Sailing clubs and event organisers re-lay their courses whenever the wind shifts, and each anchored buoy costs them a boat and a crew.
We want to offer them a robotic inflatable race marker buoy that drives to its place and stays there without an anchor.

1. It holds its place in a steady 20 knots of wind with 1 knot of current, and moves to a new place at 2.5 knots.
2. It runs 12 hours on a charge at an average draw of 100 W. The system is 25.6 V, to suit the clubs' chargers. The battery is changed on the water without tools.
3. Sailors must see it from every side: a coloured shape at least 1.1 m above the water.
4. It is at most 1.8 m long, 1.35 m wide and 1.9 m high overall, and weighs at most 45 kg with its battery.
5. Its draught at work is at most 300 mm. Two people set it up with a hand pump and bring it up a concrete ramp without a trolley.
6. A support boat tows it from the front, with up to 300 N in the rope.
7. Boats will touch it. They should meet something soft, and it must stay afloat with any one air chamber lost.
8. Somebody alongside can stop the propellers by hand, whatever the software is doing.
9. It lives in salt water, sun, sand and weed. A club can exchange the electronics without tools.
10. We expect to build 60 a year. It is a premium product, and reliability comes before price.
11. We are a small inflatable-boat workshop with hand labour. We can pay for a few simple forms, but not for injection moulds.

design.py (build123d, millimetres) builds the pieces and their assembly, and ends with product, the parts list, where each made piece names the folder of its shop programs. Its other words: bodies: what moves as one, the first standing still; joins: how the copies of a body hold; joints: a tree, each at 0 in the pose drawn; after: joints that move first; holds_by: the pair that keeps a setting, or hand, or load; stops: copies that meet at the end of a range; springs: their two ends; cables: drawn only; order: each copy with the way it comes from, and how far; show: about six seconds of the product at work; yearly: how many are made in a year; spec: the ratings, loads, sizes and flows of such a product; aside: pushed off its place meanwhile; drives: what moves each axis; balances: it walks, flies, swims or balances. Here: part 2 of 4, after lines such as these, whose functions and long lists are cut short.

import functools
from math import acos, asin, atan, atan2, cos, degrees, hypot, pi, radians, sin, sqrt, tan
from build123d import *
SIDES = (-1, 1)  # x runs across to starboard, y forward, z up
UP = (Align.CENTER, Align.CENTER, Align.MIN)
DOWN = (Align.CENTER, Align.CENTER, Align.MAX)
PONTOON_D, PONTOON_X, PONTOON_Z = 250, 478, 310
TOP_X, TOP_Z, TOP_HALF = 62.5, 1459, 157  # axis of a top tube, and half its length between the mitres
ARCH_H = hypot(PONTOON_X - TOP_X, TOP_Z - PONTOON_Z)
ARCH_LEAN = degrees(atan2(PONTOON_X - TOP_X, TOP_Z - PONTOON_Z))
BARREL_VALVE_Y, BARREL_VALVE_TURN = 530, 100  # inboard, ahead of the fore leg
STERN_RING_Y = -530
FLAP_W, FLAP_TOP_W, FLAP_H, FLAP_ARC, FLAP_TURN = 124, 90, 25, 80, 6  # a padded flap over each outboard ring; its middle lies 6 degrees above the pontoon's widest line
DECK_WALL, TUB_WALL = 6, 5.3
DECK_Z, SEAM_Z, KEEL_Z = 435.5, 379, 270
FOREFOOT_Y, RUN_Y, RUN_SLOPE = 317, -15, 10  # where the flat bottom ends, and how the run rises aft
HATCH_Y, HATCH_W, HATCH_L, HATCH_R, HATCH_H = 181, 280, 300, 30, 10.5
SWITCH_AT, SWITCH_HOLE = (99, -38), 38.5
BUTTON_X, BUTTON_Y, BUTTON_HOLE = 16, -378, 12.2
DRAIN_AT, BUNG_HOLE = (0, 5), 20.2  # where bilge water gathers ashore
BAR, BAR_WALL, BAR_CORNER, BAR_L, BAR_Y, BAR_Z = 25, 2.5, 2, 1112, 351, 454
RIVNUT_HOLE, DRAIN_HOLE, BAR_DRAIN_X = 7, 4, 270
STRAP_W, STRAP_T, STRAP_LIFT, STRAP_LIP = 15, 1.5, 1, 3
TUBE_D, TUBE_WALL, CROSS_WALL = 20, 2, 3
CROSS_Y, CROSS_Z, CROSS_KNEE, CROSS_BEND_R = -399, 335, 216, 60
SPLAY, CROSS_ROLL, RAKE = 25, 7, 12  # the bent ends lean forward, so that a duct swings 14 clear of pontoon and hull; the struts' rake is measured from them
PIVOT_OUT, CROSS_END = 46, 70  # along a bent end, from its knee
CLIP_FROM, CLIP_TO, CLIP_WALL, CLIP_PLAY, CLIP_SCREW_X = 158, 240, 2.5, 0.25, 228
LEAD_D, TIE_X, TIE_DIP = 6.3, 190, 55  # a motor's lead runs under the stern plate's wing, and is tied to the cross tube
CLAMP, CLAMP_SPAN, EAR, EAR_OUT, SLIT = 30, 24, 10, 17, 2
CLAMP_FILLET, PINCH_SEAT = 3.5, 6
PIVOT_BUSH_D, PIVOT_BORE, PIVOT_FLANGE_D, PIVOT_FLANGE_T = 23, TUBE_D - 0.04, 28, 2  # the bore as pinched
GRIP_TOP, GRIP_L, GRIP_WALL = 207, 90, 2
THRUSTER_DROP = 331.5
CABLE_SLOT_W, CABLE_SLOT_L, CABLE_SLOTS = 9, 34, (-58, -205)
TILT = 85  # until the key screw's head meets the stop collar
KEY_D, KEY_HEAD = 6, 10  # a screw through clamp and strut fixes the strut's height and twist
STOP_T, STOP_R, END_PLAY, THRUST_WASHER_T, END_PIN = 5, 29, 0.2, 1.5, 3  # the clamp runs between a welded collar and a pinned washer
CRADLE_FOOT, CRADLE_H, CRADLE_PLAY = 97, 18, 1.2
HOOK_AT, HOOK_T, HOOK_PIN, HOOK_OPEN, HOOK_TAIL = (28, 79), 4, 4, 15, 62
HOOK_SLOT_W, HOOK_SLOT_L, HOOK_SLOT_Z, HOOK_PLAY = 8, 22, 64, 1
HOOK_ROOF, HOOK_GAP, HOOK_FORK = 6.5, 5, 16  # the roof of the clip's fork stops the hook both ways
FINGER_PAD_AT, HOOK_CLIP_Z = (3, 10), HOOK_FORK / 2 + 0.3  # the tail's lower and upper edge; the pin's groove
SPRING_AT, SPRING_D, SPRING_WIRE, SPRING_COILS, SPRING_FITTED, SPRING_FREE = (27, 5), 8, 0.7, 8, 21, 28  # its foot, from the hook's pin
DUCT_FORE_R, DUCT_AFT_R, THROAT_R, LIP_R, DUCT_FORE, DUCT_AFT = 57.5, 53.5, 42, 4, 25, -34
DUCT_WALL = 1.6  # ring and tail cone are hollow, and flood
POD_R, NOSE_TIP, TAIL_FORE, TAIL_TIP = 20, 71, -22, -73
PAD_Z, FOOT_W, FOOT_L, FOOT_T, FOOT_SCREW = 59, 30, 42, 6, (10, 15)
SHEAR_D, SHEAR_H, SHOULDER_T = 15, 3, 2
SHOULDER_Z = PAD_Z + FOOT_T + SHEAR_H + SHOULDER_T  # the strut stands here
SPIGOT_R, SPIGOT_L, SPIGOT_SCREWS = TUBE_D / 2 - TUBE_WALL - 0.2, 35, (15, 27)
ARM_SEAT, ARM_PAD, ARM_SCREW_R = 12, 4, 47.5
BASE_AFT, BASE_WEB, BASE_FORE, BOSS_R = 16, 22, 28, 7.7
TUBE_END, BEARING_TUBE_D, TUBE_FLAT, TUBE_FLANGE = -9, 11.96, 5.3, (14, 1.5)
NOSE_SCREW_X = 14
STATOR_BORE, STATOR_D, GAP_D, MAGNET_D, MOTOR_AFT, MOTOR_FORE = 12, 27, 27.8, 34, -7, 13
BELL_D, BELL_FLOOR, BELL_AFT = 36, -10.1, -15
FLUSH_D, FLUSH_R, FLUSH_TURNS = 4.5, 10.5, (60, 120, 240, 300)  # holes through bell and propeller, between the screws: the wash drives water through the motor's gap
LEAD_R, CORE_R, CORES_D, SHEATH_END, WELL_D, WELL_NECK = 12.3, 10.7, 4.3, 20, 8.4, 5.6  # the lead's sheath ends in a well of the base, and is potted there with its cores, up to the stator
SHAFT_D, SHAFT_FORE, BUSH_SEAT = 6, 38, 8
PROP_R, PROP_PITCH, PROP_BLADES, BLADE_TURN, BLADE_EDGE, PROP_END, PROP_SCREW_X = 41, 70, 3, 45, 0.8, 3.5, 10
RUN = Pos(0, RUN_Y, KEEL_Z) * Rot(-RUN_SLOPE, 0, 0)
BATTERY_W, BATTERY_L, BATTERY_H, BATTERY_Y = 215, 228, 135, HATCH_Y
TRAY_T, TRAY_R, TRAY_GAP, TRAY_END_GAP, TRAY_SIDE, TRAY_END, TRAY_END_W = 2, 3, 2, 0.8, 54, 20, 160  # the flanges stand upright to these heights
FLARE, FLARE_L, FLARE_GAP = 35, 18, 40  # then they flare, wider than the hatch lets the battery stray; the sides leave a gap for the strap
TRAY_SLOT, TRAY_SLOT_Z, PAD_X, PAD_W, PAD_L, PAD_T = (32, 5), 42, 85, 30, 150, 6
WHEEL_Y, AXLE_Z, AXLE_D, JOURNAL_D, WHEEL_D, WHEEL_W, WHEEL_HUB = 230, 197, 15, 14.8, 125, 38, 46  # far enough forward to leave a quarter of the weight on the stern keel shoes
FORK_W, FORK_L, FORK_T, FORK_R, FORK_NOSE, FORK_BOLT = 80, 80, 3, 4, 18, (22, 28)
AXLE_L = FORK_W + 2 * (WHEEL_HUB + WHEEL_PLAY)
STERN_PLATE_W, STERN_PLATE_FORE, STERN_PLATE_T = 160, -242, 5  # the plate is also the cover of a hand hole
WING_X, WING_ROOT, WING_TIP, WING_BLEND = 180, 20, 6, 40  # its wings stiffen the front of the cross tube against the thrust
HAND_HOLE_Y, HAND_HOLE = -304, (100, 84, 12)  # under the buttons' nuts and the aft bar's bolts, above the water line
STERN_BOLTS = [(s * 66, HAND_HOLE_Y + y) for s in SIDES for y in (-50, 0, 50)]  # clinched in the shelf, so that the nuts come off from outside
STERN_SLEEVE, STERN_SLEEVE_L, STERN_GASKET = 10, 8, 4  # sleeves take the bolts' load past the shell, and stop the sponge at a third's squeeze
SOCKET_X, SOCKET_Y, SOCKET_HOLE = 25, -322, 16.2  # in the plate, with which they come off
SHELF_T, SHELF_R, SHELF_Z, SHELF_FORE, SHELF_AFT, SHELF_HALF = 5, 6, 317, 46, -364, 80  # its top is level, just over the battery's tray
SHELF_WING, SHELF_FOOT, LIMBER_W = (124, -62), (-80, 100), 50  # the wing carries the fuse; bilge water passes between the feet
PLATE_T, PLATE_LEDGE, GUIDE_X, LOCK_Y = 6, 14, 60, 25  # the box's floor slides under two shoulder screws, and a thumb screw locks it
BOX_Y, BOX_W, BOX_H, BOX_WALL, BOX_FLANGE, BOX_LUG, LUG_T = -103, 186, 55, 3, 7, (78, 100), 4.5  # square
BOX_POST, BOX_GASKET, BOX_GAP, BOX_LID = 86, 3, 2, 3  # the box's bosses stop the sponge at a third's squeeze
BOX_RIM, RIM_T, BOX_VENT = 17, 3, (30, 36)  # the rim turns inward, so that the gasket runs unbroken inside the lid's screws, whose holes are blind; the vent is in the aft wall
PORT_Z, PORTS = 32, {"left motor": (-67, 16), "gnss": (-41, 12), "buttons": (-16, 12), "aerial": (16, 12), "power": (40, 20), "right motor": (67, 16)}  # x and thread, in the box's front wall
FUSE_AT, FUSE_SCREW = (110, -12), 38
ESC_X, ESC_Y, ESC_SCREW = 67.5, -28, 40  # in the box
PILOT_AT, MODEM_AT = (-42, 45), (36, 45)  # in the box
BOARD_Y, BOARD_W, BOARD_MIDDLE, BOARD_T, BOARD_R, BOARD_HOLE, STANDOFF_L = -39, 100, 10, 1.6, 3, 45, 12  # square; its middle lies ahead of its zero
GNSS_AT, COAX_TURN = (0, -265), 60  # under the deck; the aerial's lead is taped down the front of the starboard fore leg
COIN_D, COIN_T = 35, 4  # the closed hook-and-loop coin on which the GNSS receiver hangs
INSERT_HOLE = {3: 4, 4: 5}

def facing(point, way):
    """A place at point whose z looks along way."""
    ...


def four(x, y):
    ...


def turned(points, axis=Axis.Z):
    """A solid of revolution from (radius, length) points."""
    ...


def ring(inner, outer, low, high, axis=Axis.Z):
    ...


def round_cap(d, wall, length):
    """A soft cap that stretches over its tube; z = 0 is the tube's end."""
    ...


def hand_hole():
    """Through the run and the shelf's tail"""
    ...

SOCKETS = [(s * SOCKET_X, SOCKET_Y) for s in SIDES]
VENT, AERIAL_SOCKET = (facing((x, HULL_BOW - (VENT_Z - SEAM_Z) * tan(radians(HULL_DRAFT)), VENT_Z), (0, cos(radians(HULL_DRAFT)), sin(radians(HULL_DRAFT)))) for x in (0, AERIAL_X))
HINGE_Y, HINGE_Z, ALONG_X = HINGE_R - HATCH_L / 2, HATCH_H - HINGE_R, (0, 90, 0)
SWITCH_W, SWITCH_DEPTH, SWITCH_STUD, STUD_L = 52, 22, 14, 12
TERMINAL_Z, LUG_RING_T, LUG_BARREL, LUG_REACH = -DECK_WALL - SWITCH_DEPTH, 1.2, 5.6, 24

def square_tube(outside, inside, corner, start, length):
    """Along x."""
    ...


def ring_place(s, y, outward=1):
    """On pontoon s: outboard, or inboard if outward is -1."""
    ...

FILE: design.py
def make_strap_buckle():
    """Its cam grips both layers"""
    with BuildPart() as buckle:
        with Locations((0, 0, 1.5)):
            Box(28, STRAP_W + 5, 10)
        fillet(buckle.edges().filter_by(Axis.Y), 1.5)
        Box(28, STRAP_W + 1, 2 * STRAP_T - 0.4, mode=Mode.SUBTRACT)
    return buckle.part


def make_bridle_eye():
    with BuildPart() as eye:
        add(turned([(0, -11.5), (2.5, -11.5), (2.5, 0), (5, 0), (5, 2), (3, 4), (0, 4)]))
        with BuildSketch(Plane.YZ), Locations((0, 17)):
            Circle(2)
        revolve(axis=Axis((0, 0, 10), (0, 1, 0)))
    return eye.part


CROSS = Pos(0, CROSS_Y, CROSS_Z) * Rot(-CROSS_ROLL, 0, 0)


def bent_end(s):
    """At the clamp's middle, seen from the cross tube."""
    return Pos(s * CROSS_KNEE, 0, 0) * Rot(0, -s * SPLAY, 0) * Pos(s * PIVOT_OUT, 0, 0)


def end_pin(s):
    return bent_end(s) * Pos(s * (CLAMP / 2 + END_PLAY + THRUST_WASHER_T + END_PIN / 2), 0, 0)


def make_cross_tube():
    splay = radians(SPLAY)
    end = (CROSS_KNEE + CROSS_END * cos(splay), 0, CROSS_END * sin(splay))
    with BuildPart() as tube:
        with BuildLine() as path:
            FilletPolyline((-end[0], 0, end[2]), (-CROSS_KNEE, 0, 0), (CROSS_KNEE, 0, 0), end, radius=CROSS_BEND_R)
        with BuildSketch(Plane(end, z_dir=(cos(splay), 0, sin(splay)))):
            Circle(TUBE_D / 2)
            Circle(TUBE_D / 2 - CROSS_WALL, mode=Mode.SUBTRACT)
        sweep(path=path.line)
        Cylinder(DRAIN_HOLE / 2, TUBE_D, align=DOWN, mode=Mode.SUBTRACT)
        with Locations([end_pin(s) for s in SIDES]):
            Cylinder(END_PIN / 2, 2 * TUBE_D, mode=Mode.SUBTRACT)
    return tube.part


def make_stop_collar():
    """Welded on the cross tube, inboard of the bush; x points at the lowered strut, and the key screw's head meets the lobe"""
    with BuildPart() as collar:
        with BuildSketch() as outline:
            Circle(PIVOT_FLANGE_D / 2)
            with Locations(Rot(0, 0, TILT) * Pos(0, KEY_HEAD / 2)):
                Polygon((0, 0), (STOP_R, 0), (STOP_R, 5), (0, PIVOT_FLANGE_D / 2 - KEY_HEAD / 2 - 0.5), align=None)
            fillet(outline.vertices(), 1.5)
            Circle(TUBE_D / 2 + 0.15, mode=Mode.SUBTRACT)
        extrude(amount=STOP_T)
    return collar.part


def make_stern_plate():
    """Stitch-welded along the cross tube, and bolted over the hand hole"""
    aft, half = (RUN.inverse() * Pos(0, CROSS_Y, CROSS_Z)).position.Y + TUBE_D / 2, STERN_PLATE_W / 2
    side = [(WING_X, aft), (WING_X, aft + WING_TIP), (half, aft + WING_ROOT), (half, STERN_PLATE_FORE)]
    with BuildPart() as plate:
        with BuildSketch() as outline:
            Polygon(*side, *[(-x, y) for x, y in side[::-1]], align=None)
            _, tips, roots, corners = outline.vertices().group_by(Axis.Y)
            fillet(roots, WING_BLEND)
            fillet(corners, 12)
            fillet(tips, WING_TIP / 2)
            for d, places in ((6.8, STERN_BOLTS), (SOCKET_HOLE, SOCKETS)):
                with Locations(places):
                    Circle(d / 2, mode=Mode.SUBTRACT)
        extrude(amount=STERN_PLATE_T)
    return plate.part


def make_stern_gasket():
    """Round the hand hole, as cut"""
    with BuildPart() as gasket:
        with BuildSketch():
            with Locations((0, HAND_HOLE_Y)):
                RectangleRounded(STERN_PLATE_W, 2 * (STERN_PLATE_FORE - HAND_HOLE_Y), 12)
            add(hand_hole(), mode=Mode.SUBTRACT)
            with Locations(STERN_BOLTS):
                Circle(STERN_SLEEVE / 2 + 0.2, mode=Mode.SUBTRACT)
        extrude(amount=STERN_GASKET)
    return gasket.part


def pivot(s):
    """On the cross tube's end: x is the tilt axis, z runs up the strut."""
    return CROSS * bent_end(s) * Rot(RAKE, 0, 0)


CLIP_STRUT = Pos(0, BAR_Y, -BAR_Z) * pivot(1) * Pos(0, CLAMP_SPAN, 0)  # the strut's axis, seen from the aft bar
CLIP_HALF = BAR / 2 + CLIP_PLAY + CLIP_WALL
HOOK = Pos(0, *HOOK_AT) * Plane.YZ.location  # on the hook's pin, seen from the strut
SPRING_FOOT = Pos(0, HOOK_AT[0] + SPRING_AT[0], HOOK_AT[1] + SPRING_AT[1])


@functools.cache
def clip_on_bar():
    """Slides on the aft bar: the cradle that takes thrust astern, the fork of the hook that takes thrust ahead, a loop and two notches."""
    r, half, side = TUBE_D / 2, CLIP_HALF, TUBE_D / 2 + CRADLE_PLAY
    with BuildPart() as clip:
        with BuildSketch(Plane(CLIP_STRUT).offset(CRADLE_FOOT)) as cradle:  # its mouth flares, and its floor lets the strut lie to either side
            Polygon((-side - 4, 0), (side - 1, 0), (side + 3.5, -4), (r + 9.5, -4), (r + 11, 24), (-side - 4, 24), align=None)
            fillet(cradle.vertices().group_by(Axis.Y)[0].sort_by(Axis.X)[-1], 4)
            SlotCenterToCenter(2 * CRADLE_PLAY, TUBE_D, mode=Mode.SUBTRACT)
            Polygon((-side - 4.5, -4), (side + 4.5, -4), (side - 1.5, 5), (1.5 - side, 5), align=None, mode=Mode.SUBTRACT)
        extrude(amount=CRADLE_H)
        with BuildSketch(Plane.XY.offset(half)):  # loop
            with Locations((CLIP_FROM + 21, -half - 8)):
                SlotOverall(36, 29, rotation=90)
            Polygon((CLIP_FROM, -half + 1), (CLIP_FROM + 7, -half - 14), (CLIP_FROM + 21, -half + 1), align=None)
            with Locations((CLIP_FROM + 21, -half - 11.5)):
                Circle(11.5, mode=Mode.SUBTRACT)
        extrude(amount=-11)
        with BuildSketch(Plane.XY.offset(-half)):  # notches
            with Locations((CLIP_FROM + 22, -half - 5)):
                Rectangle(28, 14)
            with Locations([(CLIP_FROM + 22 + s * 6.5, -half - 6) for s in SIDES]):
                Circle(4, mode=Mode.SUBTRACT)
                Rectangle(6, 8, align=(Align.CENTER, Align.MAX), mode=Mode.SUBTRACT)
        extrude(amount=14)
        with Locations((0, -half + 0.5, 0)):
            Box(3 * CLIP_TO, 60, 2 * half, align=(Align.CENTER, Align.MAX, Align.CENTER), mode=Mode.INTERSECT)
        with BuildSketch(Plane(CLIP_STRUT * HOOK)):  # fork, and the lug over the spring
            Polygon((-14, 18), (-14, 2), (-6, -7.5), (11, -13.8), (19, -10.2), (19, 22), (34, 22), (34, 30), (15, 30), (15, 18), align=None)
            Circle(HOOK_PIN / 2 + 0.15, mode=Mode.SUBTRACT)
        extrude(amount=HOOK_FORK / 2, both=True)
        add(square_tube(2 * half, BAR + 2 * CLIP_PLAY, 1.5, CLIP_FROM, CLIP_TO - CLIP_FROM))
        Box(2 * CLIP_TO, BAR + 2 * CLIP_PLAY, BAR + 2 * CLIP_PLAY, mode=Mode.SUBTRACT)
        with Locations(CLIP_STRUT * Pos(0, HOOK_AT[0], HOOK_AT[1] + HOOK_ROOF)):
            Box(HOOK_GAP, 40, 30, align=DOWN, mode=Mode.SUBTRACT)
        with Locations(CLIP_STRUT * SPRING_FOOT):
            Cylinder(SPRING_D / 2 + 0.5, SPRING_FITTED, align=UP, mode=Mode.SUBTRACT)
        with Locations(CLIP_STRUT * Pos(0, 0, GRIP_TOP - GRIP_L - 1)):  # room for the grip
            Cylinder(r + GRIP_WALL + 0.5, GRIP_L, align=UP, mode=Mode.SUBTRACT)
        with Locations((CLIP_SCREW_X, 0, half)):
            Hole(1.6, 2 * CLIP_WALL)
    return clip.part


def make_right_clip():
    """Its z is the strut's axis."""
    with BuildPart() as clip:
        with Locations(CLIP_STRUT.inverse()):
            add(clip_on_bar())
    return clip.part


def make_left_clip():
    with BuildPart() as clip:
        add(mirror(make_right_clip(), about=Plane.YZ, mode=Mode.PRIVATE))
    return clip.part


def make_lock_hook():
    """About its pin: a finger lifts the tail, and the barb, whose face is an arc about the pin, drops out of the strut; the strut pushes it aside by its ramp"""
    barb = HOOK_AT[0] + HOOK_PLAY - sqrt((TUBE_D / 2 - TUBE_WALL) ** 2 - (HOOK_T / 2) ** 2)
    (x, seat), tang, a, low, high = SPRING_AT, 1.75, radians(HOOK_OPEN), *FINGER_PAD_AT
    heel = [(u, (HOOK_ROOF - u * sin(a)) / cos(a)) for u in (13, 21)]  # meets the roof when the hook is open
    root, tip = ((-sqrt(barb ** 2 - v ** 2), v) for v in (-6, -0.5))
    with BuildPart() as hook:
        with BuildSketch() as outline:
            with BuildLine():
                Polyline(tip, (tip[0] - 1.5, tip[1]), (-31, -7.5), (-31, -10), (-27, -13.5), (-14, -13.5), (0, -7), (20, -6), (45, low), (HOOK_TAIL, low), (HOOK_TAIL, high), (42, high), (33, seat),
                         (x + tang, seat), (x + tang, seat + 3), (x - tang, seat + 3), (x - tang, seat), (22.5, seat), *heel[::-1], (3, HOOK_ROOF - 1), (-5, HOOK_ROOF - 1), (-7, HOOK_ROOF), (-12, HOOK_ROOF), (-16, root[1]), root)
                RadiusArc(root, tip, barb)
            make_face()
            fillet(outline.vertices(), 0.5)
            Circle(HOOK_PIN / 2 + 0.2, mode=Mode.SUBTRACT)
        extrude(amount=HOOK_T)
    return hook.part


def make_finger_pad():
    """Bonded over the hook's tail"""
    low, high = FINGER_PAD_AT
    with BuildPart() as pad:
        with BuildSketch(), Locations((HOOK_TAIL - 7, (low + high) / 2)):
            RectangleRounded(18, high - low + 5, 3)
        extrude(amount=10, both=True)
        with Locations((HOOK_TAIL, (low + high) / 2, 0)):
            Box(20, high - low + 0.4, HOOK_T + 0.4, align=(Align.MAX, Align.CENTER, Align.CENTER), mode=Mode.SUBTRACT)
    return pad.part


def make_lock_spring():
    return ring(SPRING_D - 2 * SPRING_WIRE, SPRING_D, 0, SPRING_FITTED)  # 5 N fitted, 9 N with the hook open


def make_lock_pin():
    """Clevis pin with a groove for its E-clip"""
    r, head, groove = HOOK_PIN / 2, -HOOK_FORK / 2, HOOK_CLIP_Z
    return turned([(0, head - 1.5), (3, head - 1.5), (3, head), (r, head), (r, groove), (1.6, groove), (1.6, groove + 0.65), (r, groove + 0.65), (r, head + 18.5), (r - 0.5, head + 19), (0, head + 19)])


def make_lock_clip():
    with BuildPart() as clip:
        add(ring(3.2, 7, 0, 0.6))
        Box(7, 2.7, 2, align=(Align.MIN, Align.CENTER, Align.CENTER), mode=Mode.SUBTRACT)
    return clip.part


def make_end_pin():
    """Slotted spring pin, as fitted"""
    r, end = END_PIN / 2, TUBE_D / 2 + 3
    with BuildPart() as pin:
        add(turned([(r - 0.6, -end), (r - 0.3, -end), (r, 0.6 - end), (r, end - 0.6), (r - 0.3, end), (r - 0.6, end)]))
        Box(0.4, END_PIN, 2 * end, align=(Align.CENTER, Align.MIN, Align.CENTER), mode=Mode.SUBTRACT)
    return pin.part


# ================================================================ Tilting struts
def clamp_outline():
    """The clamp seen along the strut: its boss and slit ear ahead, the other bore's round ear aft."""
    half, nose = CLAMP / 2, CLAMP_SPAN + EAR_OUT + EAR
    with BuildSketch() as outline:
        with Locations((0, -half)):
            Rectangle(CLAMP, CLAMP_SPAN + half, align=(Align.CENTER, Align.MIN))
            Rectangle(2 * EAR, nose + half, align=(Align.CENTER, Align.MIN))
        with Locations((0, CLAMP_SPAN)):
            Circle(half)
        reach = hypot(half, EAR_OUT - half)
        touch = atan2(EAR_OUT - half, half) - acos(EAR / reach)
        Polygon((-half, -half), (-EAR * cos(touch), EAR * sin(touch) - EAR_OUT), (EAR * cos(touch), EAR * sin(touch) - EAR_OUT), (half, -half), align=None)
        with Locations((0, -EAR_OUT)):
            Circle(EAR)
        fillet([v for v in outline.vertices() if abs(abs(v.X) - EAR) < 0.01 and CLAMP_SPAN < v.Y < nose - 1], CLAMP_FILLET)
    return outline.sketch


CLAMP_BORES = [(Plane.XY, TUBE_D), (Plane((0, CLAMP_SPAN, 0), x_dir=(0, 0, 1), z_dir=(1, 0, 0)), PIVOT_BUSH_D)]  # the strut's, the cross tube's


def make_cross_clamp():
    with BuildPart() as clamp:
        for (plane, _), mode in zip(CLAMP_BORES, (Mode.ADD, Mode.INTERSECT)):
            with BuildSketch(plane):
                add(clamp_outline())
            extrude(amount=CLAMP / 2, both=True, mode=mode)
        for plane, bore in CLAMP_BORES:
            with Locations(plane * Pos(0, CLAMP_SPAN, 0)):
                add(turned([(0, -CLAMP / 2), (bore / 2 + 0.5, -CLAMP / 2), (bore / 2, 0.5 - CLAMP / 2), (bore / 2, CLAMP / 2 - 0.5), (bore / 2 + 0.5, CLAMP / 2), (0, CLAMP / 2)]), mode=Mode.SUBTRACT)
                Box(SLIT, CLAMP, CLAMP, align=(Align.CENTER, Align.MIN, Align.CENTER), mode=Mode.SUBTRACT)
            with Locations(plane * Pos(0, -EAR_OUT, 0)):  # pinch bolt of the other bore: M5 beyond the slit
                add(turned([(0, -CLAMP), (2.5, -CLAMP), (2.5, 0), (2.75, 0), (2.75, PINCH_SEAT), (4.5, PINCH_SEAT), (4.5, CLAMP), (0, CLAMP)]), mode=Mode.SUBTRACT)
        with Locations((0, CLAMP_SPAN, 0)):  # M6 in both walls, so that one clamp serves either side
            Cylinder(KEY_D / 2, CLAMP + 2, rotation=ALONG_X, mode=Mode.SUBTRACT)
    return clamp.part


def make_pivot_bush():
    """Slit, so that the pinch bolt sets the friction that holds the strut"""
    r, bore, top = PIVOT_BUSH_D / 2, PIVOT_BORE / 2, PIVOT_FLANGE_T
    with BuildPart() as bush:
        add(turned([(bore, top - 0.5), (bore + 0.5, top), (PIVOT_FLANGE_D / 2, top), (PIVOT_FLANGE_D / 2, 0), (r, 0), (r, 0.5 - CLAMP), (r - 0.5, -CLAMP), (bore, -CLAMP)]))
        Box(SLIT, CLAMP, 3 * CLAMP, align=(Align.CENTER, Align.MAX, Align.CENTER), mode=Mode.SUBTRACT)
    return bush.part


STRUT_FOOT, STRUT_HEAD = SHOULDER_Z - THRUSTER_DROP, GRIP_TOP - GRIP_WALL


def make_strut():
    with BuildPart() as strut:
        add(ring(TUBE_D - 2 * TUBE_WALL, TUBE_D, STRUT_FOOT, STRUT_HEAD))
        with BuildSketch(Plane.XZ):  # the motor cable runs inside, from slot to slot
            with Locations([(0, z) for z in CABLE_SLOTS]):
                SlotOverall(CABLE_SLOT_L, CABLE_SLOT_W, rotation=90)
            with Locations((0, HOOK_SLOT_Z)):
                SlotOverall(HOOK_SLOT_L, HOOK_SLOT_W, rotation=90)
            with Locations([(0, STRUT_FOOT + z) for z in SPIGOT_SCREWS]):
                Circle(2.25)
        extrude(amount=-TUBE_D, mode=Mode.SUBTRACT)
        Cylinder(KEY_D / 2 + 0.05, 2 * TUBE_D, rotation=ALONG_X, mode=Mode.SUBTRACT)
    return strut.part


def make_slot_grommet():
    """Guards the lead from the edges of a strut's slot"""
    lip, wall, bore = 1.2, 0.9, TUBE_D - 2 * TUBE_WALL
    with BuildPart() as groove:
        add(ring(bore, TUBE_D, -CABLE_SLOT_L, CABLE_SLOT_L))
        with BuildSketch(Plane.XZ):
            SlotOverall(CABLE_SLOT_L, CABLE_SLOT_W, rotation=90)
        extrude(amount=-TUBE_D, mode=Mode.SUBTRACT)
    with BuildPart() as grommet:
        with BuildSketch(Plane.XZ):
            SlotOverall(CABLE_SLOT_L + 2 * lip, CABLE_SLOT_W + 2 * lip, rotation=90)
            SlotOverall(CABLE_SLOT_L - 2 * wall, CABLE_SLOT_W - 2 * wall, rotation=90, mode=Mode.SUBTRACT)
        extrude(amount=-TUBE_D)
        add(ring(bore - 2 * wall, TUBE_D + 2 * wall, -CABLE_SLOT_L, CABLE_SLOT_L), mode=Mode.INTERSECT)
        add(groove.part, mode=Mode.SUBTRACT)
    return grommet.part


def make_cable_tie():
    """Round the cross tube and the lead that lies along it at +y"""
    r, lead, thick = TUBE_D / 2, LEAD_D / 2, 0.3
    lean = asin((r - lead) / (r + lead))
    with BuildPart() as tie:
        with BuildSketch(Plane.YZ):
            for out, mode in ((thick, Mode.ADD), (0, Mode.SUBTRACT)):
                with BuildLine():
                    big, small = ([(y + (radius + out) * sin(lean), s * (radius + out) * cos(lean)) for s in SIDES] for y, radius in ((0, r), (r + lead, lead)))
                    ThreePointArc(big[0], (-r - out, 0), big[1])
                    ThreePointArc(small[0], (r + LEAD_D + out, 0), small[1])
                    for a, b in zip(big, small):
                        Line(a, b)
                make_face(mode=mode)
        extrude(amount=2.3, both=True)
        with Locations(Rot(-degrees(lean), 0, 0) * Pos(0, 6, r)):  # its lock
            Box(7, 8, 3.5, align=UP)
    return tie.part


def make_grip():
    return round_cap(TUBE_D, GRIP_WALL, GRIP_L)


# ================================================================ Thruster: y is the propeller's axis, z runs up the strut
ARMS = [Rot(0, 45 + 90 * k, 0) for k in range(4)]


def along_y(x, y, z, way=1):
    return facing((x, y, z), (0, way, 0))


def duct_ring(inset):
    """Its section is a foil: a round lip, a straight throat, and a flare to the trailing edge."""
    throat, lip, tail = THROAT_R + inset, (DUCT_FORE_R - LIP_R, DUCT_FORE - LIP_R), DUCT_AFT + 2.5 * inset
    shoulder, inlet = [Vector(lip) + Vector(cos(radians(a)), sin(radians(a))) * (LIP_R - inset) for a in (0, 115)]
    with BuildPart() as solid:
        with BuildSketch():
            with BuildLine():
                Line((throat, 8), (throat, -10))
                TangentArc((throat, -10), (DUCT_AFT_R - inset - 1.2, tail), tangent=(0, -1))
                Polyline((DUCT_AFT_R - inset - 1.2, tail), (DUCT_AFT_R - inset, tail), shoulder)
                RadiusArc(shoulder, inlet, inset - LIP_R)
                TangentArc((throat, 8), inlet, tangent=(0, 1))
            make_face()
        revolve(axis=Axis.Y)
    return solid.part


def make_duct():
    """A hollow ring with its mounting pad, and two swept fins that carry the tail cone."""
    with BuildPart() as hollow:
        add(duct_ring(DUCT_WALL))
        with Locations([arm * Pos(THROAT_R - 2, ARM_SEAT - 7.5, 0) for arm in ARMS]):  # bosses for the arms
            Box(DUCT_FORE_R, DUCT_FORE, 12.5, align=(Align.MIN, Align.MIN, Align.CENTER), mode=Mode.SUBTRACT)
    with BuildPart() as duct:
        add(duct_ring(0))
        add(hollow.part, mode=Mode.SUBTRACT)
        with Locations([Rot(0, 180 + s * 20, 0) * Pos(0, -5, DUCT_FORE_R) for s in SIDES]):  # drains
            Hole(3, 6)
        with BuildSketch():  # tail cone
            with BuildLine():
                bore = POD_R - DUCT_WALL
                TangentArc((bore, DUCT_AFT), (0, TAIL_TIP + 4.5), tangent=(0, -1))
                Polyline((bore, DUCT_AFT), (bore, TAIL_FORE), (POD_R, TAIL_FORE), (POD_R, DUCT_AFT))
                TangentArc((POD_R, DUCT_AFT), (2, TAIL_TIP), tangent=(0, -1))
                Polyline((2, TAIL_TIP), (0, TAIL_TIP), (0, TAIL_TIP + 4.5))
            make_face()
        revolve(axis=Axis.Y)
        with BuildSketch():  # fins
            Polygon((POD_R - 1, TAIL_FORE - 2), (THROAT_R + 2.5, TAIL_FORE + 2), (DUCT_AFT_R - 1, DUCT_AFT + 1), (POD_R - 4, DUCT_AFT - 14), align=None)
            mirror(about=Plane.YZ)
        extrude(amount=1.5, both=True)
        with BuildSketch(Plane.XY.offset(PAD_Z)), Locations((0, -1)):
            RectangleRounded(FOOT_W, FOOT_L, 5)
        extrude(amount=-7.5)
        with Locations([(x, y, PAD_Z) for x, y in four(*FOOT_SCREW)]):
            Hole(INSERT_HOLE[3] / 2, 6)
        for arm in ARMS:  # pockets for the arms of the motor base
            with Locations(arm * Pos(THROAT_R - 2, ARM_SEAT, 0)):
                Box(11.5, 20, 9.4, align=(Align.MIN, Align.MIN, Align.CENTER), mode=Mode.SUBTRACT)
            with Locations(arm * along_y(ARM_SCREW_R, ARM_SEAT, 0)):
                Hole(INSERT_HOLE[3] / 2, 6)
    return duct.part

def make_thruster_foot():
    """Screwed on the duct's pad; its spigot stands in the strut. On grounding it breaks at its shear neck, and the thruster hangs by its potted lead."""
    r, top, tip = SPIGOT_R, PAD_Z + FOOT_T, SHOULDER_Z + SPIGOT_L
    with BuildPart() as foot:
        with BuildSketch(Plane.XY.offset(PAD_Z)):
            with Locations((0, -1)):
                RectangleRounded(FOOT_W, FOOT_L, 5)
        extrude(amount=FOOT_T)
        fillet(foot.faces().sort_by(Axis.Z)[-1].outer_wire().edges(), 0.8)
        with Locations([(x, y, top) for x, y in four(*FOOT_SCREW)]):
            CounterBoreHole(1.7, 3.1, FOOT_T - ARM_PAD)
        with BuildSketch(Plane.XZ):
            Polygon((0, top), (TUBE_D / 2, top), (TUBE_D / 2, SHOULDER_Z), (r, SHOULDER_Z), (r, tip - 1), (r - 1, tip), (0, tip), align=None)
            with Locations((SHEAR_D / 2, top)):
                SlotOverall(TUBE_D, SHEAR_H, align=Align.MIN, mode=Mode.SUBTRACT)
        revolve()
        with Locations([along_y(0, r - 0.5, SHOULDER_Z + z) for z in SPIGOT_SCREWS]):
            Hole(INSERT_HOLE[4] / 2, 8)
    return foot.part


FLUSH_HOLES = [(FLUSH_R * cos(radians(a)), FLUSH_R * sin(radians(a))) for a in FLUSH_TURNS]


def lead_well(wall, start, end):
    """Along y: wide round the sheath, and narrow round the cores, inside the magnet ring's circle."""
    step = BASE_AFT + 1.5 - wall
    with BuildPart() as well:
        for z, d, low, high in ((LEAD_R, WELL_D, step, end), (CORE_R, WELL_NECK, start, SHEATH_END)):
            with Locations((0, 0, z)):
                add(ring(0, d + 2 * wall, low, high, Axis.Y))
    return well.part


def make_lead_potting():
    """Seals the sheath's end and the joints to the winding, and takes the pull on the lead"""
    with BuildPart() as potting:
        add(lead_well(0, MOTOR_FORE, BASE_FORE))
        with Locations((0, 0, LEAD_R)):
            add(ring(0, LEAD_D, SHEATH_END, BASE_FORE, Axis.Y), mode=Mode.SUBTRACT)
        with Locations((0, 0, CORE_R)):
            add(ring(0, CORES_D, MOTOR_FORE, SHEATH_END, Axis.Y), mode=Mode.SUBTRACT)
    return potting.part


def make_bearing_tube():
    """Along its own z. Turned in one chucking, so that stator and rotor share its axis; its flat keys the stator and the base"""
    r, seat, (flange, thick) = BEARING_TUBE_D / 2, BUSH_SEAT / 2, TUBE_FLANGE
    with BuildPart() as tube:
        add(turned([(seat + 0.3, TUBE_END), (r - 0.5, TUBE_END), (r, TUBE_END + 0.5), (r, BASE_FORE - thick), (flange / 2, BASE_FORE - thick), (flange / 2, BASE_FORE), (seat + 0.3, BASE_FORE),
                    (seat, BASE_FORE - 0.3), (seat, TUBE_END + 0.3)]))
        with Locations((0, TUBE_FLAT, 0)):
            Box(flange, flange, 4 * BASE_FORE, align=(Align.CENTER, Align.MIN, Align.CENTER), mode=Mode.SUBTRACT)
    return tube.part


def make_motor_base():
    """Boss, web, four arms and the lead's well"""
    r, (flange, thick) = BEARING_TUBE_D / 2 + 0.12, TUBE_FLANGE
    with BuildPart() as base:
        add(turned([(r, MOTOR_FORE), (BOSS_R, MOTOR_FORE), (BOSS_R, BASE_WEB), (POD_R - 2.5, BASE_WEB), (POD_R - 2.5, BASE_AFT), (POD_R, BASE_AFT), (POD_R, BASE_FORE),
                    (flange / 2 + 0.2, BASE_FORE), (flange / 2 + 0.2, BASE_FORE - thick), (r, BASE_FORE - thick)], Axis.Y))
        with Locations((0, MOTOR_FORE, -TUBE_FLAT - 0.12)):
            Box(7, BASE_FORE - thick - MOTOR_FORE, 1, align=(Align.CENTER, Align.MIN, Align.MAX))
        for arm in ARMS:
            with BuildSketch(Plane(arm)):
                Polygon((POD_R - 1, BASE_FORE - 1), (POD_R - 1, BASE_AFT + 0.5), (THROAT_R + 1, ARM_SEAT), (THROAT_R + 2, ARM_SEAT), (THROAT_R + 2, ARM_SEAT + 6), align=None)
            extrude(amount=1.75, both=True)
            with Locations(arm * Pos(THROAT_R + 1, ARM_SEAT, 0)):
                Box(8.3, ARM_PAD, 9, align=(Align.MIN, Align.MIN, Align.CENTER))
            with Locations(arm * along_y(ARM_SCREW_R, ARM_SEAT + ARM_PAD, 0)):
                Hole(1.7, ARM_PAD + 1)
        add(lead_well(1.5, MOTOR_FORE + 1, BASE_WEB))
        add(lead_well(0, MOTOR_FORE, BASE_FORE), mode=Mode.SUBTRACT)
        with Locations([along_y(s * NOSE_SCREW_X, BASE_FORE, 0) for s in SIDES]):
            Hole(INSERT_HOLE[3] / 2, 8)
    return base.part


def make_nose_cone():
    with BuildPart() as nose:
        with BuildSketch():
            with BuildLine():
                Polyline((0, SHAFT_FORE + 4), (9, SHAFT_FORE + 4), (9, BASE_FORE), (POD_R, BASE_FORE), (POD_R, NOSE_TIP - POD_R))
                RadiusArc((POD_R, NOSE_TIP - POD_R), (0, NOSE_TIP), -POD_R)
                Line((0, NOSE_TIP), (0, SHAFT_FORE + 4))
            make_face()
        revolve(axis=Axis.Y)
        with Locations((0, BASE_FORE, 7)):  # the cable's way out
            Box(7.5, 26, POD_R, align=(Align.CENTER, Align.MIN, Align.MIN), mode=Mode.SUBTRACT)
        with Locations([along_y(s * NOSE_SCREW_X, NOSE_TIP, 0) for s in SIDES]):
            CounterBoreHole(1.7, 3.25, NOSE_TIP - BASE_FORE - 4)
    return nose.part


def make_stator():
    with BuildPart() as stator:  # wound and potted
        add(ring(STATOR_BORE, STATOR_D, MOTOR_AFT, MOTOR_FORE, Axis.Y))
        with Locations((0, MOTOR_AFT, -TUBE_FLAT - 0.05)):
            Box(8, MOTOR_FORE - MOTOR_AFT, 2, align=(Align.CENTER, Align.MIN, Align.MAX))
    return stator.part


def make_magnet_ring():
    """Magnets and back iron, encapsulated as one"""
    return ring(GAP_D, MAGNET_D - 0.06, MOTOR_AFT, MOTOR_FORE, Axis.Y)


BELL_STEP = 1  # the magnet ring stops on it


def make_rotor_bell():
    """Along its own z, open end up. Its floor takes the thrust ahead, against a bush's flange"""
    r, bore = BELL_D / 2, MAGNET_D / 2
    with BuildPart() as bell:
        add(turned([(SHAFT_D / 2, BELL_AFT + 0.4), (SHAFT_D / 2 + 0.4, BELL_AFT), (r - 0.5, BELL_AFT), (r, BELL_AFT + 0.5), (r, MOTOR_FORE), (bore + 0.3, MOTOR_FORE), (bore, MOTOR_FORE - 0.3), (bore, MOTOR_AFT),
                    (bore - BELL_STEP, MOTOR_AFT), (bore - BELL_STEP, BELL_FLOOR), (SHAFT_D / 2, BELL_FLOOR)]))
        with Locations([(s * PROP_SCREW_X, 0, BELL_FLOOR) for s in SIDES]):
            Hole(1.5, 10)  # M3
        with Locations([(*p, BELL_FLOOR) for p in FLUSH_HOLES]):
            Hole(FLUSH_D / 2, 10)
    return bell.part


SHAFT_RUN, SHAFT_SEAT = SHAFT_D - 0.08, SHAFT_D + 0.04  # the journal keeps its play in bushes that close as they are pressed in


def make_propeller_shaft():
    """Along its own z: pressed into the bell, running in two bushes"""
    run, seat = SHAFT_RUN / 2, SHAFT_SEAT / 2
    return turned([(0, BELL_AFT), (seat - 0.4, BELL_AFT), (seat, BELL_AFT + 0.4), (seat, BELL_FLOOR - 0.2), (run, BELL_FLOOR), (run, SHAFT_FORE - 0.5), (run - 0.5, SHAFT_FORE), (0, SHAFT_FORE)])


@functools.cache
def make_right_propeller():
    """Three blades on a cup that slides over the bell: 50 N at 3,300 rpm and 0.5 N m, 60 N at 3,600 rpm and 0.6 N m"""
    with BuildPart() as blade:
        for radius, chord, thick in ((POD_R - 4, 22, 4), (26, 31, 3.4), (34, 37, 2.8), (PROP_R + 1, 31, 2)):
            with BuildSketch(Plane.XY.offset(radius).rotated((0, 0, degrees(atan(PROP_PITCH / (2 * pi * radius)))))):
                with BuildLine():  # the same ahead and astern
                    for s in SIDES:
                        ThreePointArc((-chord / 2, s * BLADE_EDGE / 2), (0, s * thick / 2), (chord / 2, s * BLADE_EDGE / 2))
                        Line((s * chord / 2, -BLADE_EDGE / 2), (s * chord / 2, BLADE_EDGE / 2))
                make_face()
        loft()
        add(ring(0, 2 * PROP_R, -BASE_AFT, BASE_AFT, Axis.Y), mode=Mode.INTERSECT)
    with BuildPart() as propeller:
        add(ring(0, 2 * POD_R, BELL_AFT - PROP_END, BASE_AFT - 1, Axis.Y))
        with Locations([Rot(0, BLADE_TURN + 360 / PROP_BLADES * k, 0) for k in range(PROP_BLADES)]):
            add(blade.part)
        add(turned([(0, BELL_AFT), (BELL_D / 2 + 0.15, BELL_AFT), (BELL_D / 2 + 0.15, BASE_AFT - 2), (BELL_D / 2 + 0.95, BASE_AFT), (0, BASE_AFT)], Axis.Y), mode=Mode.SUBTRACT)
        with Locations([along_y(s * PROP_SCREW_X, BELL_AFT, 0) for s in SIDES]):
            Hole(1.7, 2 * PROP_END)
        with Locations([along_y(x, BELL_AFT, z) for x, z in FLUSH_HOLES]):
            Hole(FLUSH_D / 2 + 0.25, 2 * PROP_END)
    return propeller.part


def make_left_propeller():
    with BuildPart() as propeller:
        add(mirror(make_right_propeller(), about=Plane.YZ, mode=Mode.PRIVATE))
    return propeller.part


def make_shaft_bush():
    r = BUSH_SEAT / 2 + 0.02
    return turned([(3, -5), (r - 0.3, -5), (r, -4.5), (r, 0), (6, 0), (6, 1), (3.3, 1), (3, 0.7)])


def make_shaft_collar():
    with BuildPart() as collar:
        add(ring(SHAFT_D, 12, -4, 4, Axis.Y))
        Cylinder(2, 7, align=UP, mode=Mode.SUBTRACT)
    return collar.part


def make_set_screw():
    with BuildPart() as screw:
        add(turned([(0, -4), (1.25, -4), (2, -3.4), (2, 0), (0, 0)]))
        with BuildSketch():
            RegularPolygon(1, 6, major_radius=False)
        extrude(amount=-1.5, mode=Mode.SUBTRACT)
    return screw.part


TRAY_Z = KEEL_Z + TUB_WALL
BATTERY_Z = TRAY_Z + TRAY_T + PAD_T
TRAY_FLAT = (BATTERY_W / 2 + TRAY_GAP - TRAY_R, BATTERY_L / 2 + TRAY_END_GAP - TRAY_R)  # half of the floor between the bends


def flange(width, height, thick, radius):
    """Bent up at x = 0 from a floor on z = 0."""
    with BuildPart() as bent:
        with BuildSketch(Plane.XZ):
            with Locations((0, radius + thick)):
                Circle(radius + thick)
                Circle(radius, mode=Mode.SUBTRACT)
                Rectangle(radius + thick, radius + thick, align=(Align.MIN, Align.MAX), mode=Mode.INTERSECT)
            with Locations((radius, radius + thick)):
                Rectangle(thick, height - radius - thick, align=(Align.MIN, Align.MIN))
        extrude(amount=width / 2, both=True)
    return bent.part


def bent_strip(width, thick, radius, angle, length):
    """Leaves x = 0 along x with its underside on z = 0, bends up by angle, and runs on for length."""
    with BuildPart() as strip:
        with BuildSketch(Plane.YZ):
            Rectangle(width, thick, align=(Align.CENTER, Align.MIN))
        revolve(axis=Axis((0, 0, thick + radius), (0, -1, 0)), revolution_arc=angle)
        with Locations(Pos(0, 0, thick + radius) * Rot(0, -angle, 0) * Pos(0, 0, -thick - radius)):
            Box(length, width, thick, align=(Align.MIN, Align.CENTER, Align.MIN))
    return strip.part


EAR_W = (TRAY_END_W - FLARE_GAP) / 2


def make_battery_tray():
    x, y = TRAY_FLAT
    with BuildPart() as tray:
        Box(2 * x, 2 * y, TRAY_T, align=UP)
        for reach, turn, height, width, ears in ((x, 0, TRAY_SIDE, EAR_W, [s * (FLARE_GAP + EAR_W) / 2 for s in SIDES]), (y, 90, TRAY_END, TRAY_END_W, [0])):
            with PolarLocations(reach, 2, turn):
                add(flange(TRAY_END_W, height, TRAY_T, TRAY_R))
                with Locations([Plane((TRAY_R, ear, height), x_dir=(0, 0, 1), z_dir=(1, 0, 0)).location for ear in ears]):
                    add(bent_strip(width, TRAY_T, TRAY_R, FLARE, FLARE_L))
        with BuildSketch(Plane.YZ), Locations((0, TRAY_SLOT_Z)):
            SlotOverall(*TRAY_SLOT)
        extrude(amount=BATTERY_W, both=True, mode=Mode.SUBTRACT)
        with Locations([(u, WHEEL_Y - BATTERY_Y + v, TRAY_T) for u, v in four(*FORK_BOLT)]):
            Hole(3.3, TRAY_T)
    return tray.part


def make_battery_pad():
    with BuildPart() as pad:
        with BuildSketch():
            RectangleRounded(PAD_W, PAD_L, 4)
        extrude(amount=PAD_T)
    return pad.part


PLUG_AT, POLE_Y = Vector(-40, 22 - BATTERY_L / 2, BATTERY_H - 18), 8  # the battery's socket, in a recess that fingers reach


def make_battery():
    with BuildPart() as battery:
        with BuildSketch():
            RectangleRounded(BATTERY_W, BATTERY_L, 10)
        extrude(amount=BATTERY_H)
        fillet(battery.edges().group_by(Axis.Z)[-1] + battery.edges().group_by(Axis.Z)[0], 3)
        with Locations((PLUG_AT.X, -BATTERY_L / 2, BATTERY_H - 30)):
            Box(BATTERY_W, 50, 30, align=Align.MIN, mode=Mode.SUBTRACT)
        with Locations(PLUG_AT):
            Box(40, 36, 16, mode=Mode.SUBTRACT)
        with Locations((0, 0, BATTERY_H)):  # a sunken handle lifts it through the hatch
            Box(70, 100, 32, align=DOWN, mode=Mode.SUBTRACT)
            Box(20, 100, 10, align=DOWN)
    return battery.part


def make_battery_plug():
    with BuildPart() as plug:
        with Locations((4, 0, 0)):
            Box(48, 36.04, 16)
        chamfer(plug.edges().filter_by(Axis.X), 1.5)
        with BuildSketch(Plane.YZ), Locations([(s * POLE_Y, 0) for s in SIDES]):
            Circle(2.75)
        extrude(amount=30, both=True, mode=Mode.SUBTRACT)
    return plug.part


def make_battery_strap():
    """Over the battery, through the tray's slots and back; z = 0 is the tray's underside."""
    t, out, top = 1.2, BATTERY_W / 2 + TRAY_GAP + TRAY_T, BATTERY_Z - TRAY_Z + BATTERY_H
    inner, slot = out - TRAY_T, TRAY_SLOT_Z + TRAY_SLOT[1] / 2
    with BuildPart() as strap:
        with BuildSketch(Plane.XZ):
            Polygon((0, top), (out - 3, top), (out, top - 4), (out, slot), (inner, slot), (inner, slot + 14), (inner - t, slot + 14), (inner - t, slot - t), (out + t, slot - t), (out + t, top - 3.6), (out - 2.4, top + t), (0, top + t), align=None)
            mirror(about=Plane.YZ)
        extrude(amount=12.5, both=True)
        with Locations((0, 0, top)):
            Box(45, 32, 9, align=UP)  # cam buckle
    return strap.part


def make_wheel_fork():
    """Drawn on its back; z = 0 lies against the hull."""
    reach, flat = KEEL_Z - AXLE_Z, FORK_W / 2 - FORK_T - FORK_R
    with BuildPart() as fork:
        Box(2 * flat, FORK_L, FORK_T, align=UP)
        with PolarLocations(flat, 2):
            add(flange(FORK_L, reach + FORK_NOSE, FORK_T, FORK_R))
        with BuildSketch(Plane.YZ):
            add(fork_cheek())
        extrude(amount=FORK_W, both=True, mode=Mode.INTERSECT)
        with Locations([(x, y, FORK_T) for x, y in four(*FORK_BOLT)]):
            Hole(3.3, FORK_T)
    return fork.part


def fork_cheek(start=0):
    reach, square = KEEL_Z - AXLE_Z, 25
    touch = atan2(square - reach, FORK_L / 2) + acos(FORK_NOSE / hypot(square - reach, FORK_L / 2))
    x, z = FORK_NOSE * cos(touch), reach + FORK_NOSE * sin(touch)
    with BuildSketch() as cheek:
        Polygon((-FORK_L / 2, start), (FORK_L / 2, start), (FORK_L / 2, square), (x, z), (-x, z), (-FORK_L / 2, square), align=None)
        with Locations((0, reach)):
            Circle(FORK_NOSE)
            Circle(AXLE_D / 2 + 0.15, mode=Mode.SUBTRACT)
    return cheek.sketch


AXLE_THREAD, AXLE_DRILL = 14, 18


def make_axle():
    r, end = JOURNAL_D / 2, AXLE_L / 2
    half = [(0, end - AXLE_DRILL - 1.5), (2.5, end - AXLE_DRILL), (2.5, end - AXLE_THREAD), (3, end - AXLE_THREAD), (3, end), (r - 0.8, end), (r, end - 0.8), (r, FORK_W / 2), (AXLE_D / 2, FORK_W / 2 - 0.5)]  # M6
    return turned(half + [(x, -z) for x, z in half[::-1]])


def make_wheel_centre():
    rim, wall, boss = 99 / 2, 4.1, 35 / 2
    with BuildPart() as centre:
        with Locations((0, 0, WHEEL_HUB / 2)):
            Cylinder(rim, WHEEL_W)
            Cylinder(rim - wall, WHEEL_W, mode=Mode.SUBTRACT)
            Cylinder(rim - 1, wall)
            with PolarLocations((rim - wall + boss) / 2, 6):
                Box(rim - wall - boss + 2, 0.8 * wall, 0.75 * WHEEL_W)
            Cylinder(boss, WHEEL_HUB)
            Cylinder(7.5, WHEEL_HUB, mode=Mode.SUBTRACT)
    return centre.part


def make_wheel_tread():
    with BuildPart() as tread:
        with Locations((0, 0, WHEEL_HUB / 2)):
            Cylinder(WHEEL_D / 2, WHEEL_W)
            fillet(tread.edges().filter_by(GeomType.CIRCLE), 6)
            Cylinder(99 / 2, WHEEL_W, mode=Mode.SUBTRACT)
    return tread.part


SHELF_SLOPE = radians(RUN_SLOPE)
SHELF_KNEE = RUN_Y - (SHELF_Z - SHELF_T - KEEL_Z - TUB_WALL / cos(SHELF_SLOPE)) / tan(SHELF_SLOPE)  # where its underside meets the run
SHELF_FLAT = (SHELF_KNEE + (SHELF_R + SHELF_T) * tan(SHELF_SLOPE / 2), SHELF_FORE - SHELF_R - SHELF_T)  # between the bends
SHELF_TAIL = (RUN.inverse() * Pos(0, SHELF_KNEE, SHELF_Z - SHELF_T)).position.Y - (SHELF_R + SHELF_T) * tan(SHELF_SLOPE / 2)  # on the run, where the bend ends
SHELF_FEET = [(SHELF_FOOT[0], -LIMBER_W / 2), (LIMBER_W / 2, SHELF_FOOT[1])]
GUIDES = [(s * GUIDE_X, BOX_Y - BOX_LUG[1]) for s in SIDES]
FUSE_TAPS = [(FUSE_AT[0], FUSE_AT[1] + s * FUSE_SCREW) for s in SIDES]
STUD_HOLE = 6  # for a self-clinching M6 bolt
SHELF_TAPS = {4: FUSE_TAPS, 5: GUIDES + [(0, LOCK_Y)]}


def shelf_top():
    (aft, fore), (wing, root) = SHELF_FLAT, SHELF_WING
    with BuildSketch() as top:
        Polygon((-SHELF_HALF, aft), (SHELF_HALF, aft), (SHELF_HALF, root - 40), (wing, root), (wing, fore), (-SHELF_HALF, fore), align=None)
    return top.sketch


def make_shelf():
    """Its tail frames the hand hole and holds the stern plate's bolts; its two feet are bonded to the hull's floor."""
    with BuildPart() as shelf:
        with BuildSketch(Plane.XY.offset(SHELF_Z)):
            add(shelf_top())
            for d, places in SHELF_TAPS.items():
                with Locations(places):
                    Circle(d / 2, mode=Mode.SUBTRACT)
        extrude(amount=-SHELF_T)
        with Locations(Pos(0, SHELF_FLAT[0], SHELF_Z - SHELF_T) * Rot(0, 0, -90)):
            add(bent_strip(2 * SHELF_HALF, SHELF_T, SHELF_R, RUN_SLOPE, SHELF_TAIL - SHELF_AFT))
        for left, right in SHELF_FEET:
            with Locations(Plane(((left + right) / 2, SHELF_FLAT[1], SHELF_Z), x_dir=(0, 1, 0), z_dir=(0, 0, -1))):
                add(flange(right - left, SHELF_Z - TRAY_Z, SHELF_T, SHELF_R))
        with BuildSketch(Plane(RUN).offset(TUB_WALL)):
            add(hand_hole())
            with Locations(STERN_BOLTS):
                Circle(STUD_HOLE / 2)
        extrude(amount=2 * SHELF_T, both=True, mode=Mode.SUBTRACT)
    return shelf.part


def make_guide_screw():
    """Its shoulder is a little longer than the box's floor is thick."""
    high = PLATE_T + 0.15
    with BuildPart() as screw:
        add(turned([(0, -7), (2, -7), (2.5, -6.5), (2.5, 0), (3.5, 0), (3.5, high), (5.5, high), (5.5, high + 2.2), (5, high + 2.7), (0, high + 2.7)]))
        with Locations((0, 0, high + 2.7)):
            Box(12, 1.2, 1.3, align=DOWN, mode=Mode.SUBTRACT)
    return screw.part


def make_thumb_screw():
    return turned([(0, -12), (2, -12), (2.5, -11.5), (2.5, 0), (5, 0), (5, 7.5), (10, 7.5), (10, 11.5), (0, 11.5)])


PLATE_TAPS = four(*BOX_LUG) + [(x, ESC_Y + y) for x, y in four(ESC_X, ESC_SCREW)]  # M4
BOARD_SCREWS = [(x, BOARD_MIDDLE + y) for x, y in four(BOARD_HOLE, BOARD_HOLE)]
STANDOFFS = [(x, BOARD_Y + y) for x, y in BOARD_SCREWS]


def plate_outline():
    half, lock = BOX_W / 2 + PLATE_LEDGE, LOCK_Y - BOX_Y
    with BuildSketch() as outline:
        RectangleRounded(BOX_W, 2 * half, 6)
        with Locations((0, lock - 10)):
            SlotCenterToCenter(20, 22, rotation=90)
        with Locations((0, lock)):
            Circle(2.75, mode=Mode.SUBTRACT)
        with Locations([(x, y - BOX_Y) for x, y in GUIDES]):  # forks with a lead-in
            Circle(3.7, mode=Mode.SUBTRACT)
            Polygon((-3.7, 0), (-3.7, -3), (-8, -8), (8, -8), (3.7, -3), (3.7, 0), align=None, mode=Mode.SUBTRACT)
    return outline.sketch


def make_equipment_plate():
    """The floor of the sealed box: it carries the electrics and leads their heat to the shelf."""
    with BuildPart() as plate:
        with BuildSketch():
            add(plate_outline())
            with Locations(PLATE_TAPS):
                Circle(2, mode=Mode.SUBTRACT)
            with Locations(STANDOFFS):
                Circle(2.1, mode=Mode.SUBTRACT)
        extrude(amount=PLATE_T)
    return plate.part


LID_SCREWS = four(BOX_POST, BOX_POST) + [p for s in SIDES for p in ((0, s * BOX_POST), (s * BOX_POST, 0))]
LID_BOSS = 6


def box_rim():
    """The face that the gasket lies on."""
    with BuildSketch() as rim:
        RectangleRounded(BOX_W, BOX_W, 7)
        RectangleRounded(BOX_W - 2 * BOX_RIM, BOX_W - 2 * BOX_RIM, 5, mode=Mode.SUBTRACT)
    return rim.sketch


def box_walls():
    """With their eight posts, from above."""
    with BuildSketch() as walls:
        RectangleRounded(BOX_W, BOX_W, 7)
        with BuildSketch(mode=Mode.PRIVATE) as room:
            Rectangle(BOX_W - 2 * BOX_WALL, BOX_W - 2 * BOX_WALL)
            with Locations(four(BOX_POST + 2, BOX_POST + 2)):
                RectangleRounded(14, 14, 5, mode=Mode.SUBTRACT)
            with PolarLocations(BOX_POST + 4, 4):
                RectangleRounded(15, 10, 4.5, mode=Mode.SUBTRACT)
        add(room.sketch, mode=Mode.SUBTRACT)
    return walls.sketch


BOX_VENT_PLACE = facing((BOX_VENT[0], -BOX_W / 2, BOX_VENT[1]), (0, -1, 0))


def port(name):
    """On the box's front wall, seen from the box; z runs into it and x up."""
    return Plane((PORTS[name][0], BOX_W / 2, PORT_Z), x_dir=(0, 0, 1), z_dir=(0, -1, 0)).location


def make_electronics_box():
    """Four walls, whose flange is bedded in sealant on the equipment plate."""
    with BuildPart() as box:
        with BuildSketch():
            add(box_walls())
        extrude(amount=BOX_H)
        with BuildSketch(Plane.XY.offset(BOX_H)):
            add(box_rim())
        extrude(amount=-RIM_T)
        with Locations(BOX_VENT_PLACE):
            Cylinder(BUTTON_HOLE / 2, 2 * BOX_WALL + 1, mode=Mode.SUBTRACT)
        with BuildSketch():
            RectangleRounded(BOX_W, BOX_W, 7)
            with Locations(four(BOX_LUG[0], BOX_LUG[1] - 2)):  # lugs
                RectangleRounded(14, 16, 4)
            with Locations(four(*BOX_LUG)):
                Circle(3.2, mode=Mode.SUBTRACT)
            RectangleRounded(BOX_W - 2 * BOX_FLANGE, BOX_W - 2 * BOX_FLANGE, 3, mode=Mode.SUBTRACT)
        extrude(amount=LUG_T)
        with Locations([(x, y, BOX_H) for x, y in LID_SCREWS]):
            Cylinder(LID_BOSS / 2, BOX_GAP, align=UP)
            Hole(INSERT_HOLE[3] / 2, 7)
        for name, (_, d) in PORTS.items():
            with Locations(port(name)):
                Cylinder(d / 2 + 0.2, 2 * BOX_WALL + 1, mode=Mode.SUBTRACT)
    return box.part


def make_box_gasket():
    with BuildPart() as gasket:
        with BuildSketch():
            add(box_rim())
            with Locations(LID_SCREWS):
                Circle(LID_BOSS / 2 + 0.2, mode=Mode.SUBTRACT)
        extrude(amount=BOX_GASKET)
    return gasket.part


def make_box_lid():
    with BuildPart() as lid:
        with BuildSketch():
            RectangleRounded(BOX_W, BOX_W, 7)
            with Locations(LID_SCREWS):
                Circle(1.7, mode=Mode.SUBTRACT)
        extrude(amount=BOX_LID)
    return lid.part


def cased_unit(width, length, height, screw=0):
    """A bought module in its case, with a lug at each end if it is screwed down."""
    with BuildPart() as unit:
        with BuildSketch():
            RectangleRounded(width, length, 3)
        extrude(amount=height)
        fillet(unit.edges().group_by(Axis.Z)[-1], 1.5)
        if screw:
            with BuildSketch():
                SlotCenterToCenter(2 * screw, 12, rotation=90)
                with Locations([(0, s * screw) for s in SIDES]):
                    Circle(2.25, mode=Mode.SUBTRACT)
            extrude(amount=LUG_T)
    return unit.part


PILOT_SIZE, MODEM_SIZE, ESC_SIZE, FUSE_SIZE = (62, 44, 22), (56, 36, 20), (30, 68, 18), (26, 62, 26)


def make_autopilot():
    return cased_unit(*PILOT_SIZE)


def make_radio_modem():
    return cased_unit(*MODEM_SIZE)


def make_speed_controller():
    return cased_unit(*ESC_SIZE, ESC_SCREW)


def make_fuse_holder():
    return cased_unit(*FUSE_SIZE, FUSE_SCREW)


def make_power_board():
    with BuildPart() as board:
        with BuildSketch():
            with Locations((0, BOARD_MIDDLE)):
                RectangleRounded(BOARD_W, BOARD_W, BOARD_R)
            with Locations(BOARD_SCREWS):
                Circle(1.6, mode=Mode.SUBTRACT)
        extrude(amount=BOARD_T)
    return board.part


SOCKET_THREAD, SOCKET_IN, PLUG_DROP = 16, 21, 19
SOCKET_NUT = {12: 14, 16: 19, 20: 24}  # across flats


def plug_reach(d):
    return 2 * d - 2


def panel_socket(d):
    """z = 0 seats on its O-ring, outside; the contacts look down."""
    r = d / 2
    return turned([(0, SOCKET_IN), (r - 2, SOCKET_IN), (r - 2, SOCKET_THREAD), (r, SOCKET_THREAD), (r, 0), (r + 3, 0), (r + 3, -3), (r - 1, -3), (r - 1, -11), (0, -11)])


def angled_plug(d):
    """Its cable leaves along x."""
    r = d / 2
    with BuildPart() as plug:
        add(turned([(r - 1, -3.5), (r + 2, -3.5), (r + 2, -13), (r, -13), (r, -PLUG_DROP - r + 1), (0, -PLUG_DROP - r + 1), (0, -11), (r - 1, -11)]))
        with Locations(facing((0, 0, -PLUG_DROP), (1, 0, 0))):
            Cylinder(0.7 * r, plug_reach(d), align=UP)
    return plug.part


# ================================================================ Fasteners, all A4 stainless
@functools.cache
def socket_screw(d, length, button):
    """ISO 7380 if button, else ISO 4762."""
    head, high, key = ({3: (5.7, 1.65, 2), 4: (7.6, 2.2, 2.5), 5: (9.5, 2.75, 3), 6: (10.5, 3.3, 4), 8: (14, 4.4, 5)} if button else {4: (7, 4, 3), 5: (8.5, 5, 4), 6: (KEY_HEAD, 6, 5)})[d]
    crown = [(head / 2, 0.15 * high), (0.45 * head, 0.4 * high), (0.34 * head, 0.78 * high), (0.24 * head, high)] if button else [(head / 2, 0.9 * high), (0.45 * head, high)]
    with BuildPart() as screw:
        add(turned([(0, -length), (0.38 * d, -length), (d / 2, 0.12 * d - length), (d / 2, 0), (head / 2, 0), *crown, (0, high)]))
        with BuildSketch(Plane.XY.offset(high)):
            RegularPolygon(key / 2, 6, major_radius=False)
        extrude(amount=-0.55 * high, mode=Mode.SUBTRACT)
    return screw.part


def clinch_bolt(d, length):
    """Its head is pressed flush into the sheet's far face."""
    return turned([(0, 0), (d / 2, 0), (d / 2, length - 0.1 * d), (0.4 * d, length), (0, length)])


def tapping_screw(d, length):
    with BuildPart() as screw:
        add(turned([(0, -length), (0.1 * d, -length), (d / 2, 0.8 * d - length), (d / 2, 0), (0.95 * d, 0), (0.95 * d, 0.48 * d), (0.63 * d, 0.83 * d), (0, 0.83 * d)]))
        with Locations([Pos(0, 0, 0.83 * d) * Rot(0, 0, a) for a in (0, 90)]):
            Box(d, 0.2 * d, 0.45 * d, align=DOWN, mode=Mode.SUBTRACT)
    return screw.part


def hexagon_nut(d, flats, high, collar=0):
    with BuildPart() as nut:
        with BuildSketch():
            RegularPolygon(flats / 2, 6, major_radius=False)
        extrude(amount=high)
        if collar:
            Cylinder(0.47 * flats, collar, align=UP)
        Cylinder(d / 2, 4 * high, mode=Mode.SUBTRACT)
    return nut.part


def make_rivet_nut():
    """As set: its neck has folded behind the bar's wall."""
    r, fold = RIVNUT_HOLE / 2, 1.35 * RIVNUT_HOLE / 2
    return turned([(2.8, 1), (5, 1), (5, 0), (r, 0), (r, -BAR_WALL), (fold, -BAR_WALL), (fold, -BAR_WALL - 1.3), (r, -BAR_WALL - 1.3), (r, -9.6), (3.1, -10), (2.5, -10), (2.5, -4.5), (2.8, -4.5)])


# ================================================================ Places
def arch(s):
    """On a pontoon's axis; z runs up the arch."""
    return Pos(s * PONTOON_X, 0, PONTOON_Z) * Rot(0, -s * ARCH_LEAN, 0)


def leg_place(s, end, rake):
    return arch(s) * Plane((0, end * TOP_HALF, ARCH_H), x_dir=(-end, 0, 0), z_dir=(0, end * cos(radians(rake)), sin(radians(rake)))).location


def pontoon(s):
    return Pos(s * PONTOON_X, 0, PONTOON_Z)


def barrel(s):
    return pontoon(s) * Rot(0, -s * BARREL_VALVE_TURN, 0)


def strut(s):
    return pivot(s) * Pos(0, CLAMP_SPAN, 0)


def thruster(s):
    return strut(s) * Pos(0, 0, -THRUSTER_DROP)


def bar(end):
    return Pos(0, end * BAR_Y, BAR_Z)


def outboard(s):
    """Turns what is drawn to starboard over to side s."""
    return Rot(0, 0, 90 - 90 * s)


FLIP, FORWARD = Rot(180, 0, 0), Rot(-90, 0, 0)
TOP, HATCH, SWITCH = Pos(0, 0, TOP_Z), Pos(0, HATCH_Y, DECK_Z), Pos(*SWITCH_AT, DECK_Z)
UNDER_DECK = DECK_Z - DECK_WALL
TERMINALS = [SWITCH * Pos(s * SWITCH_STUD, 0, TERMINAL_Z) * FLIP for s in SIDES]  # to the box, from the fuse
PLATE = RUN * Pos(0, 0, TUB_WALL + SHELF_T)  # the shelf's tail
FLOOR = Pos(0, BOX_Y, SHELF_Z)
BOX, FUSE, BOARD = FLOOR * Pos(0, 0, PLATE_T), Pos(*FUSE_AT, SHELF_Z), FLOOR * Pos(0, BOARD_Y, STANDOFF_L)
VENTS = [(VENT, DECK_WALL), (BOX * BOX_VENT_PLACE, BOX_WALL)]
PILOT, MODEM = BOX * Pos(*PILOT_AT), BOX * Pos(*MODEM_AT)
BATTERY, GNSS, BUNG = Pos(0, BATTERY_Y, BATTERY_Z), Pos(*GNSS_AT, UNDER_DECK - COIN_T), Pos(*DRAIN_AT, KEEL_Z)
RINGS = [place for s in SIDES for place in (ring_place(s, BAR_Y), ring_place(s, -BAR_Y), ring_place(s, STERN_RING_Y, -1))]
FLAPS = [pontoon(s) * Pos(0, end * BAR_Y, 0) * outboard(s) * Rot(0, -90 - FLAP_TURN, 0) for s in SIDES for end in (1, -1)]
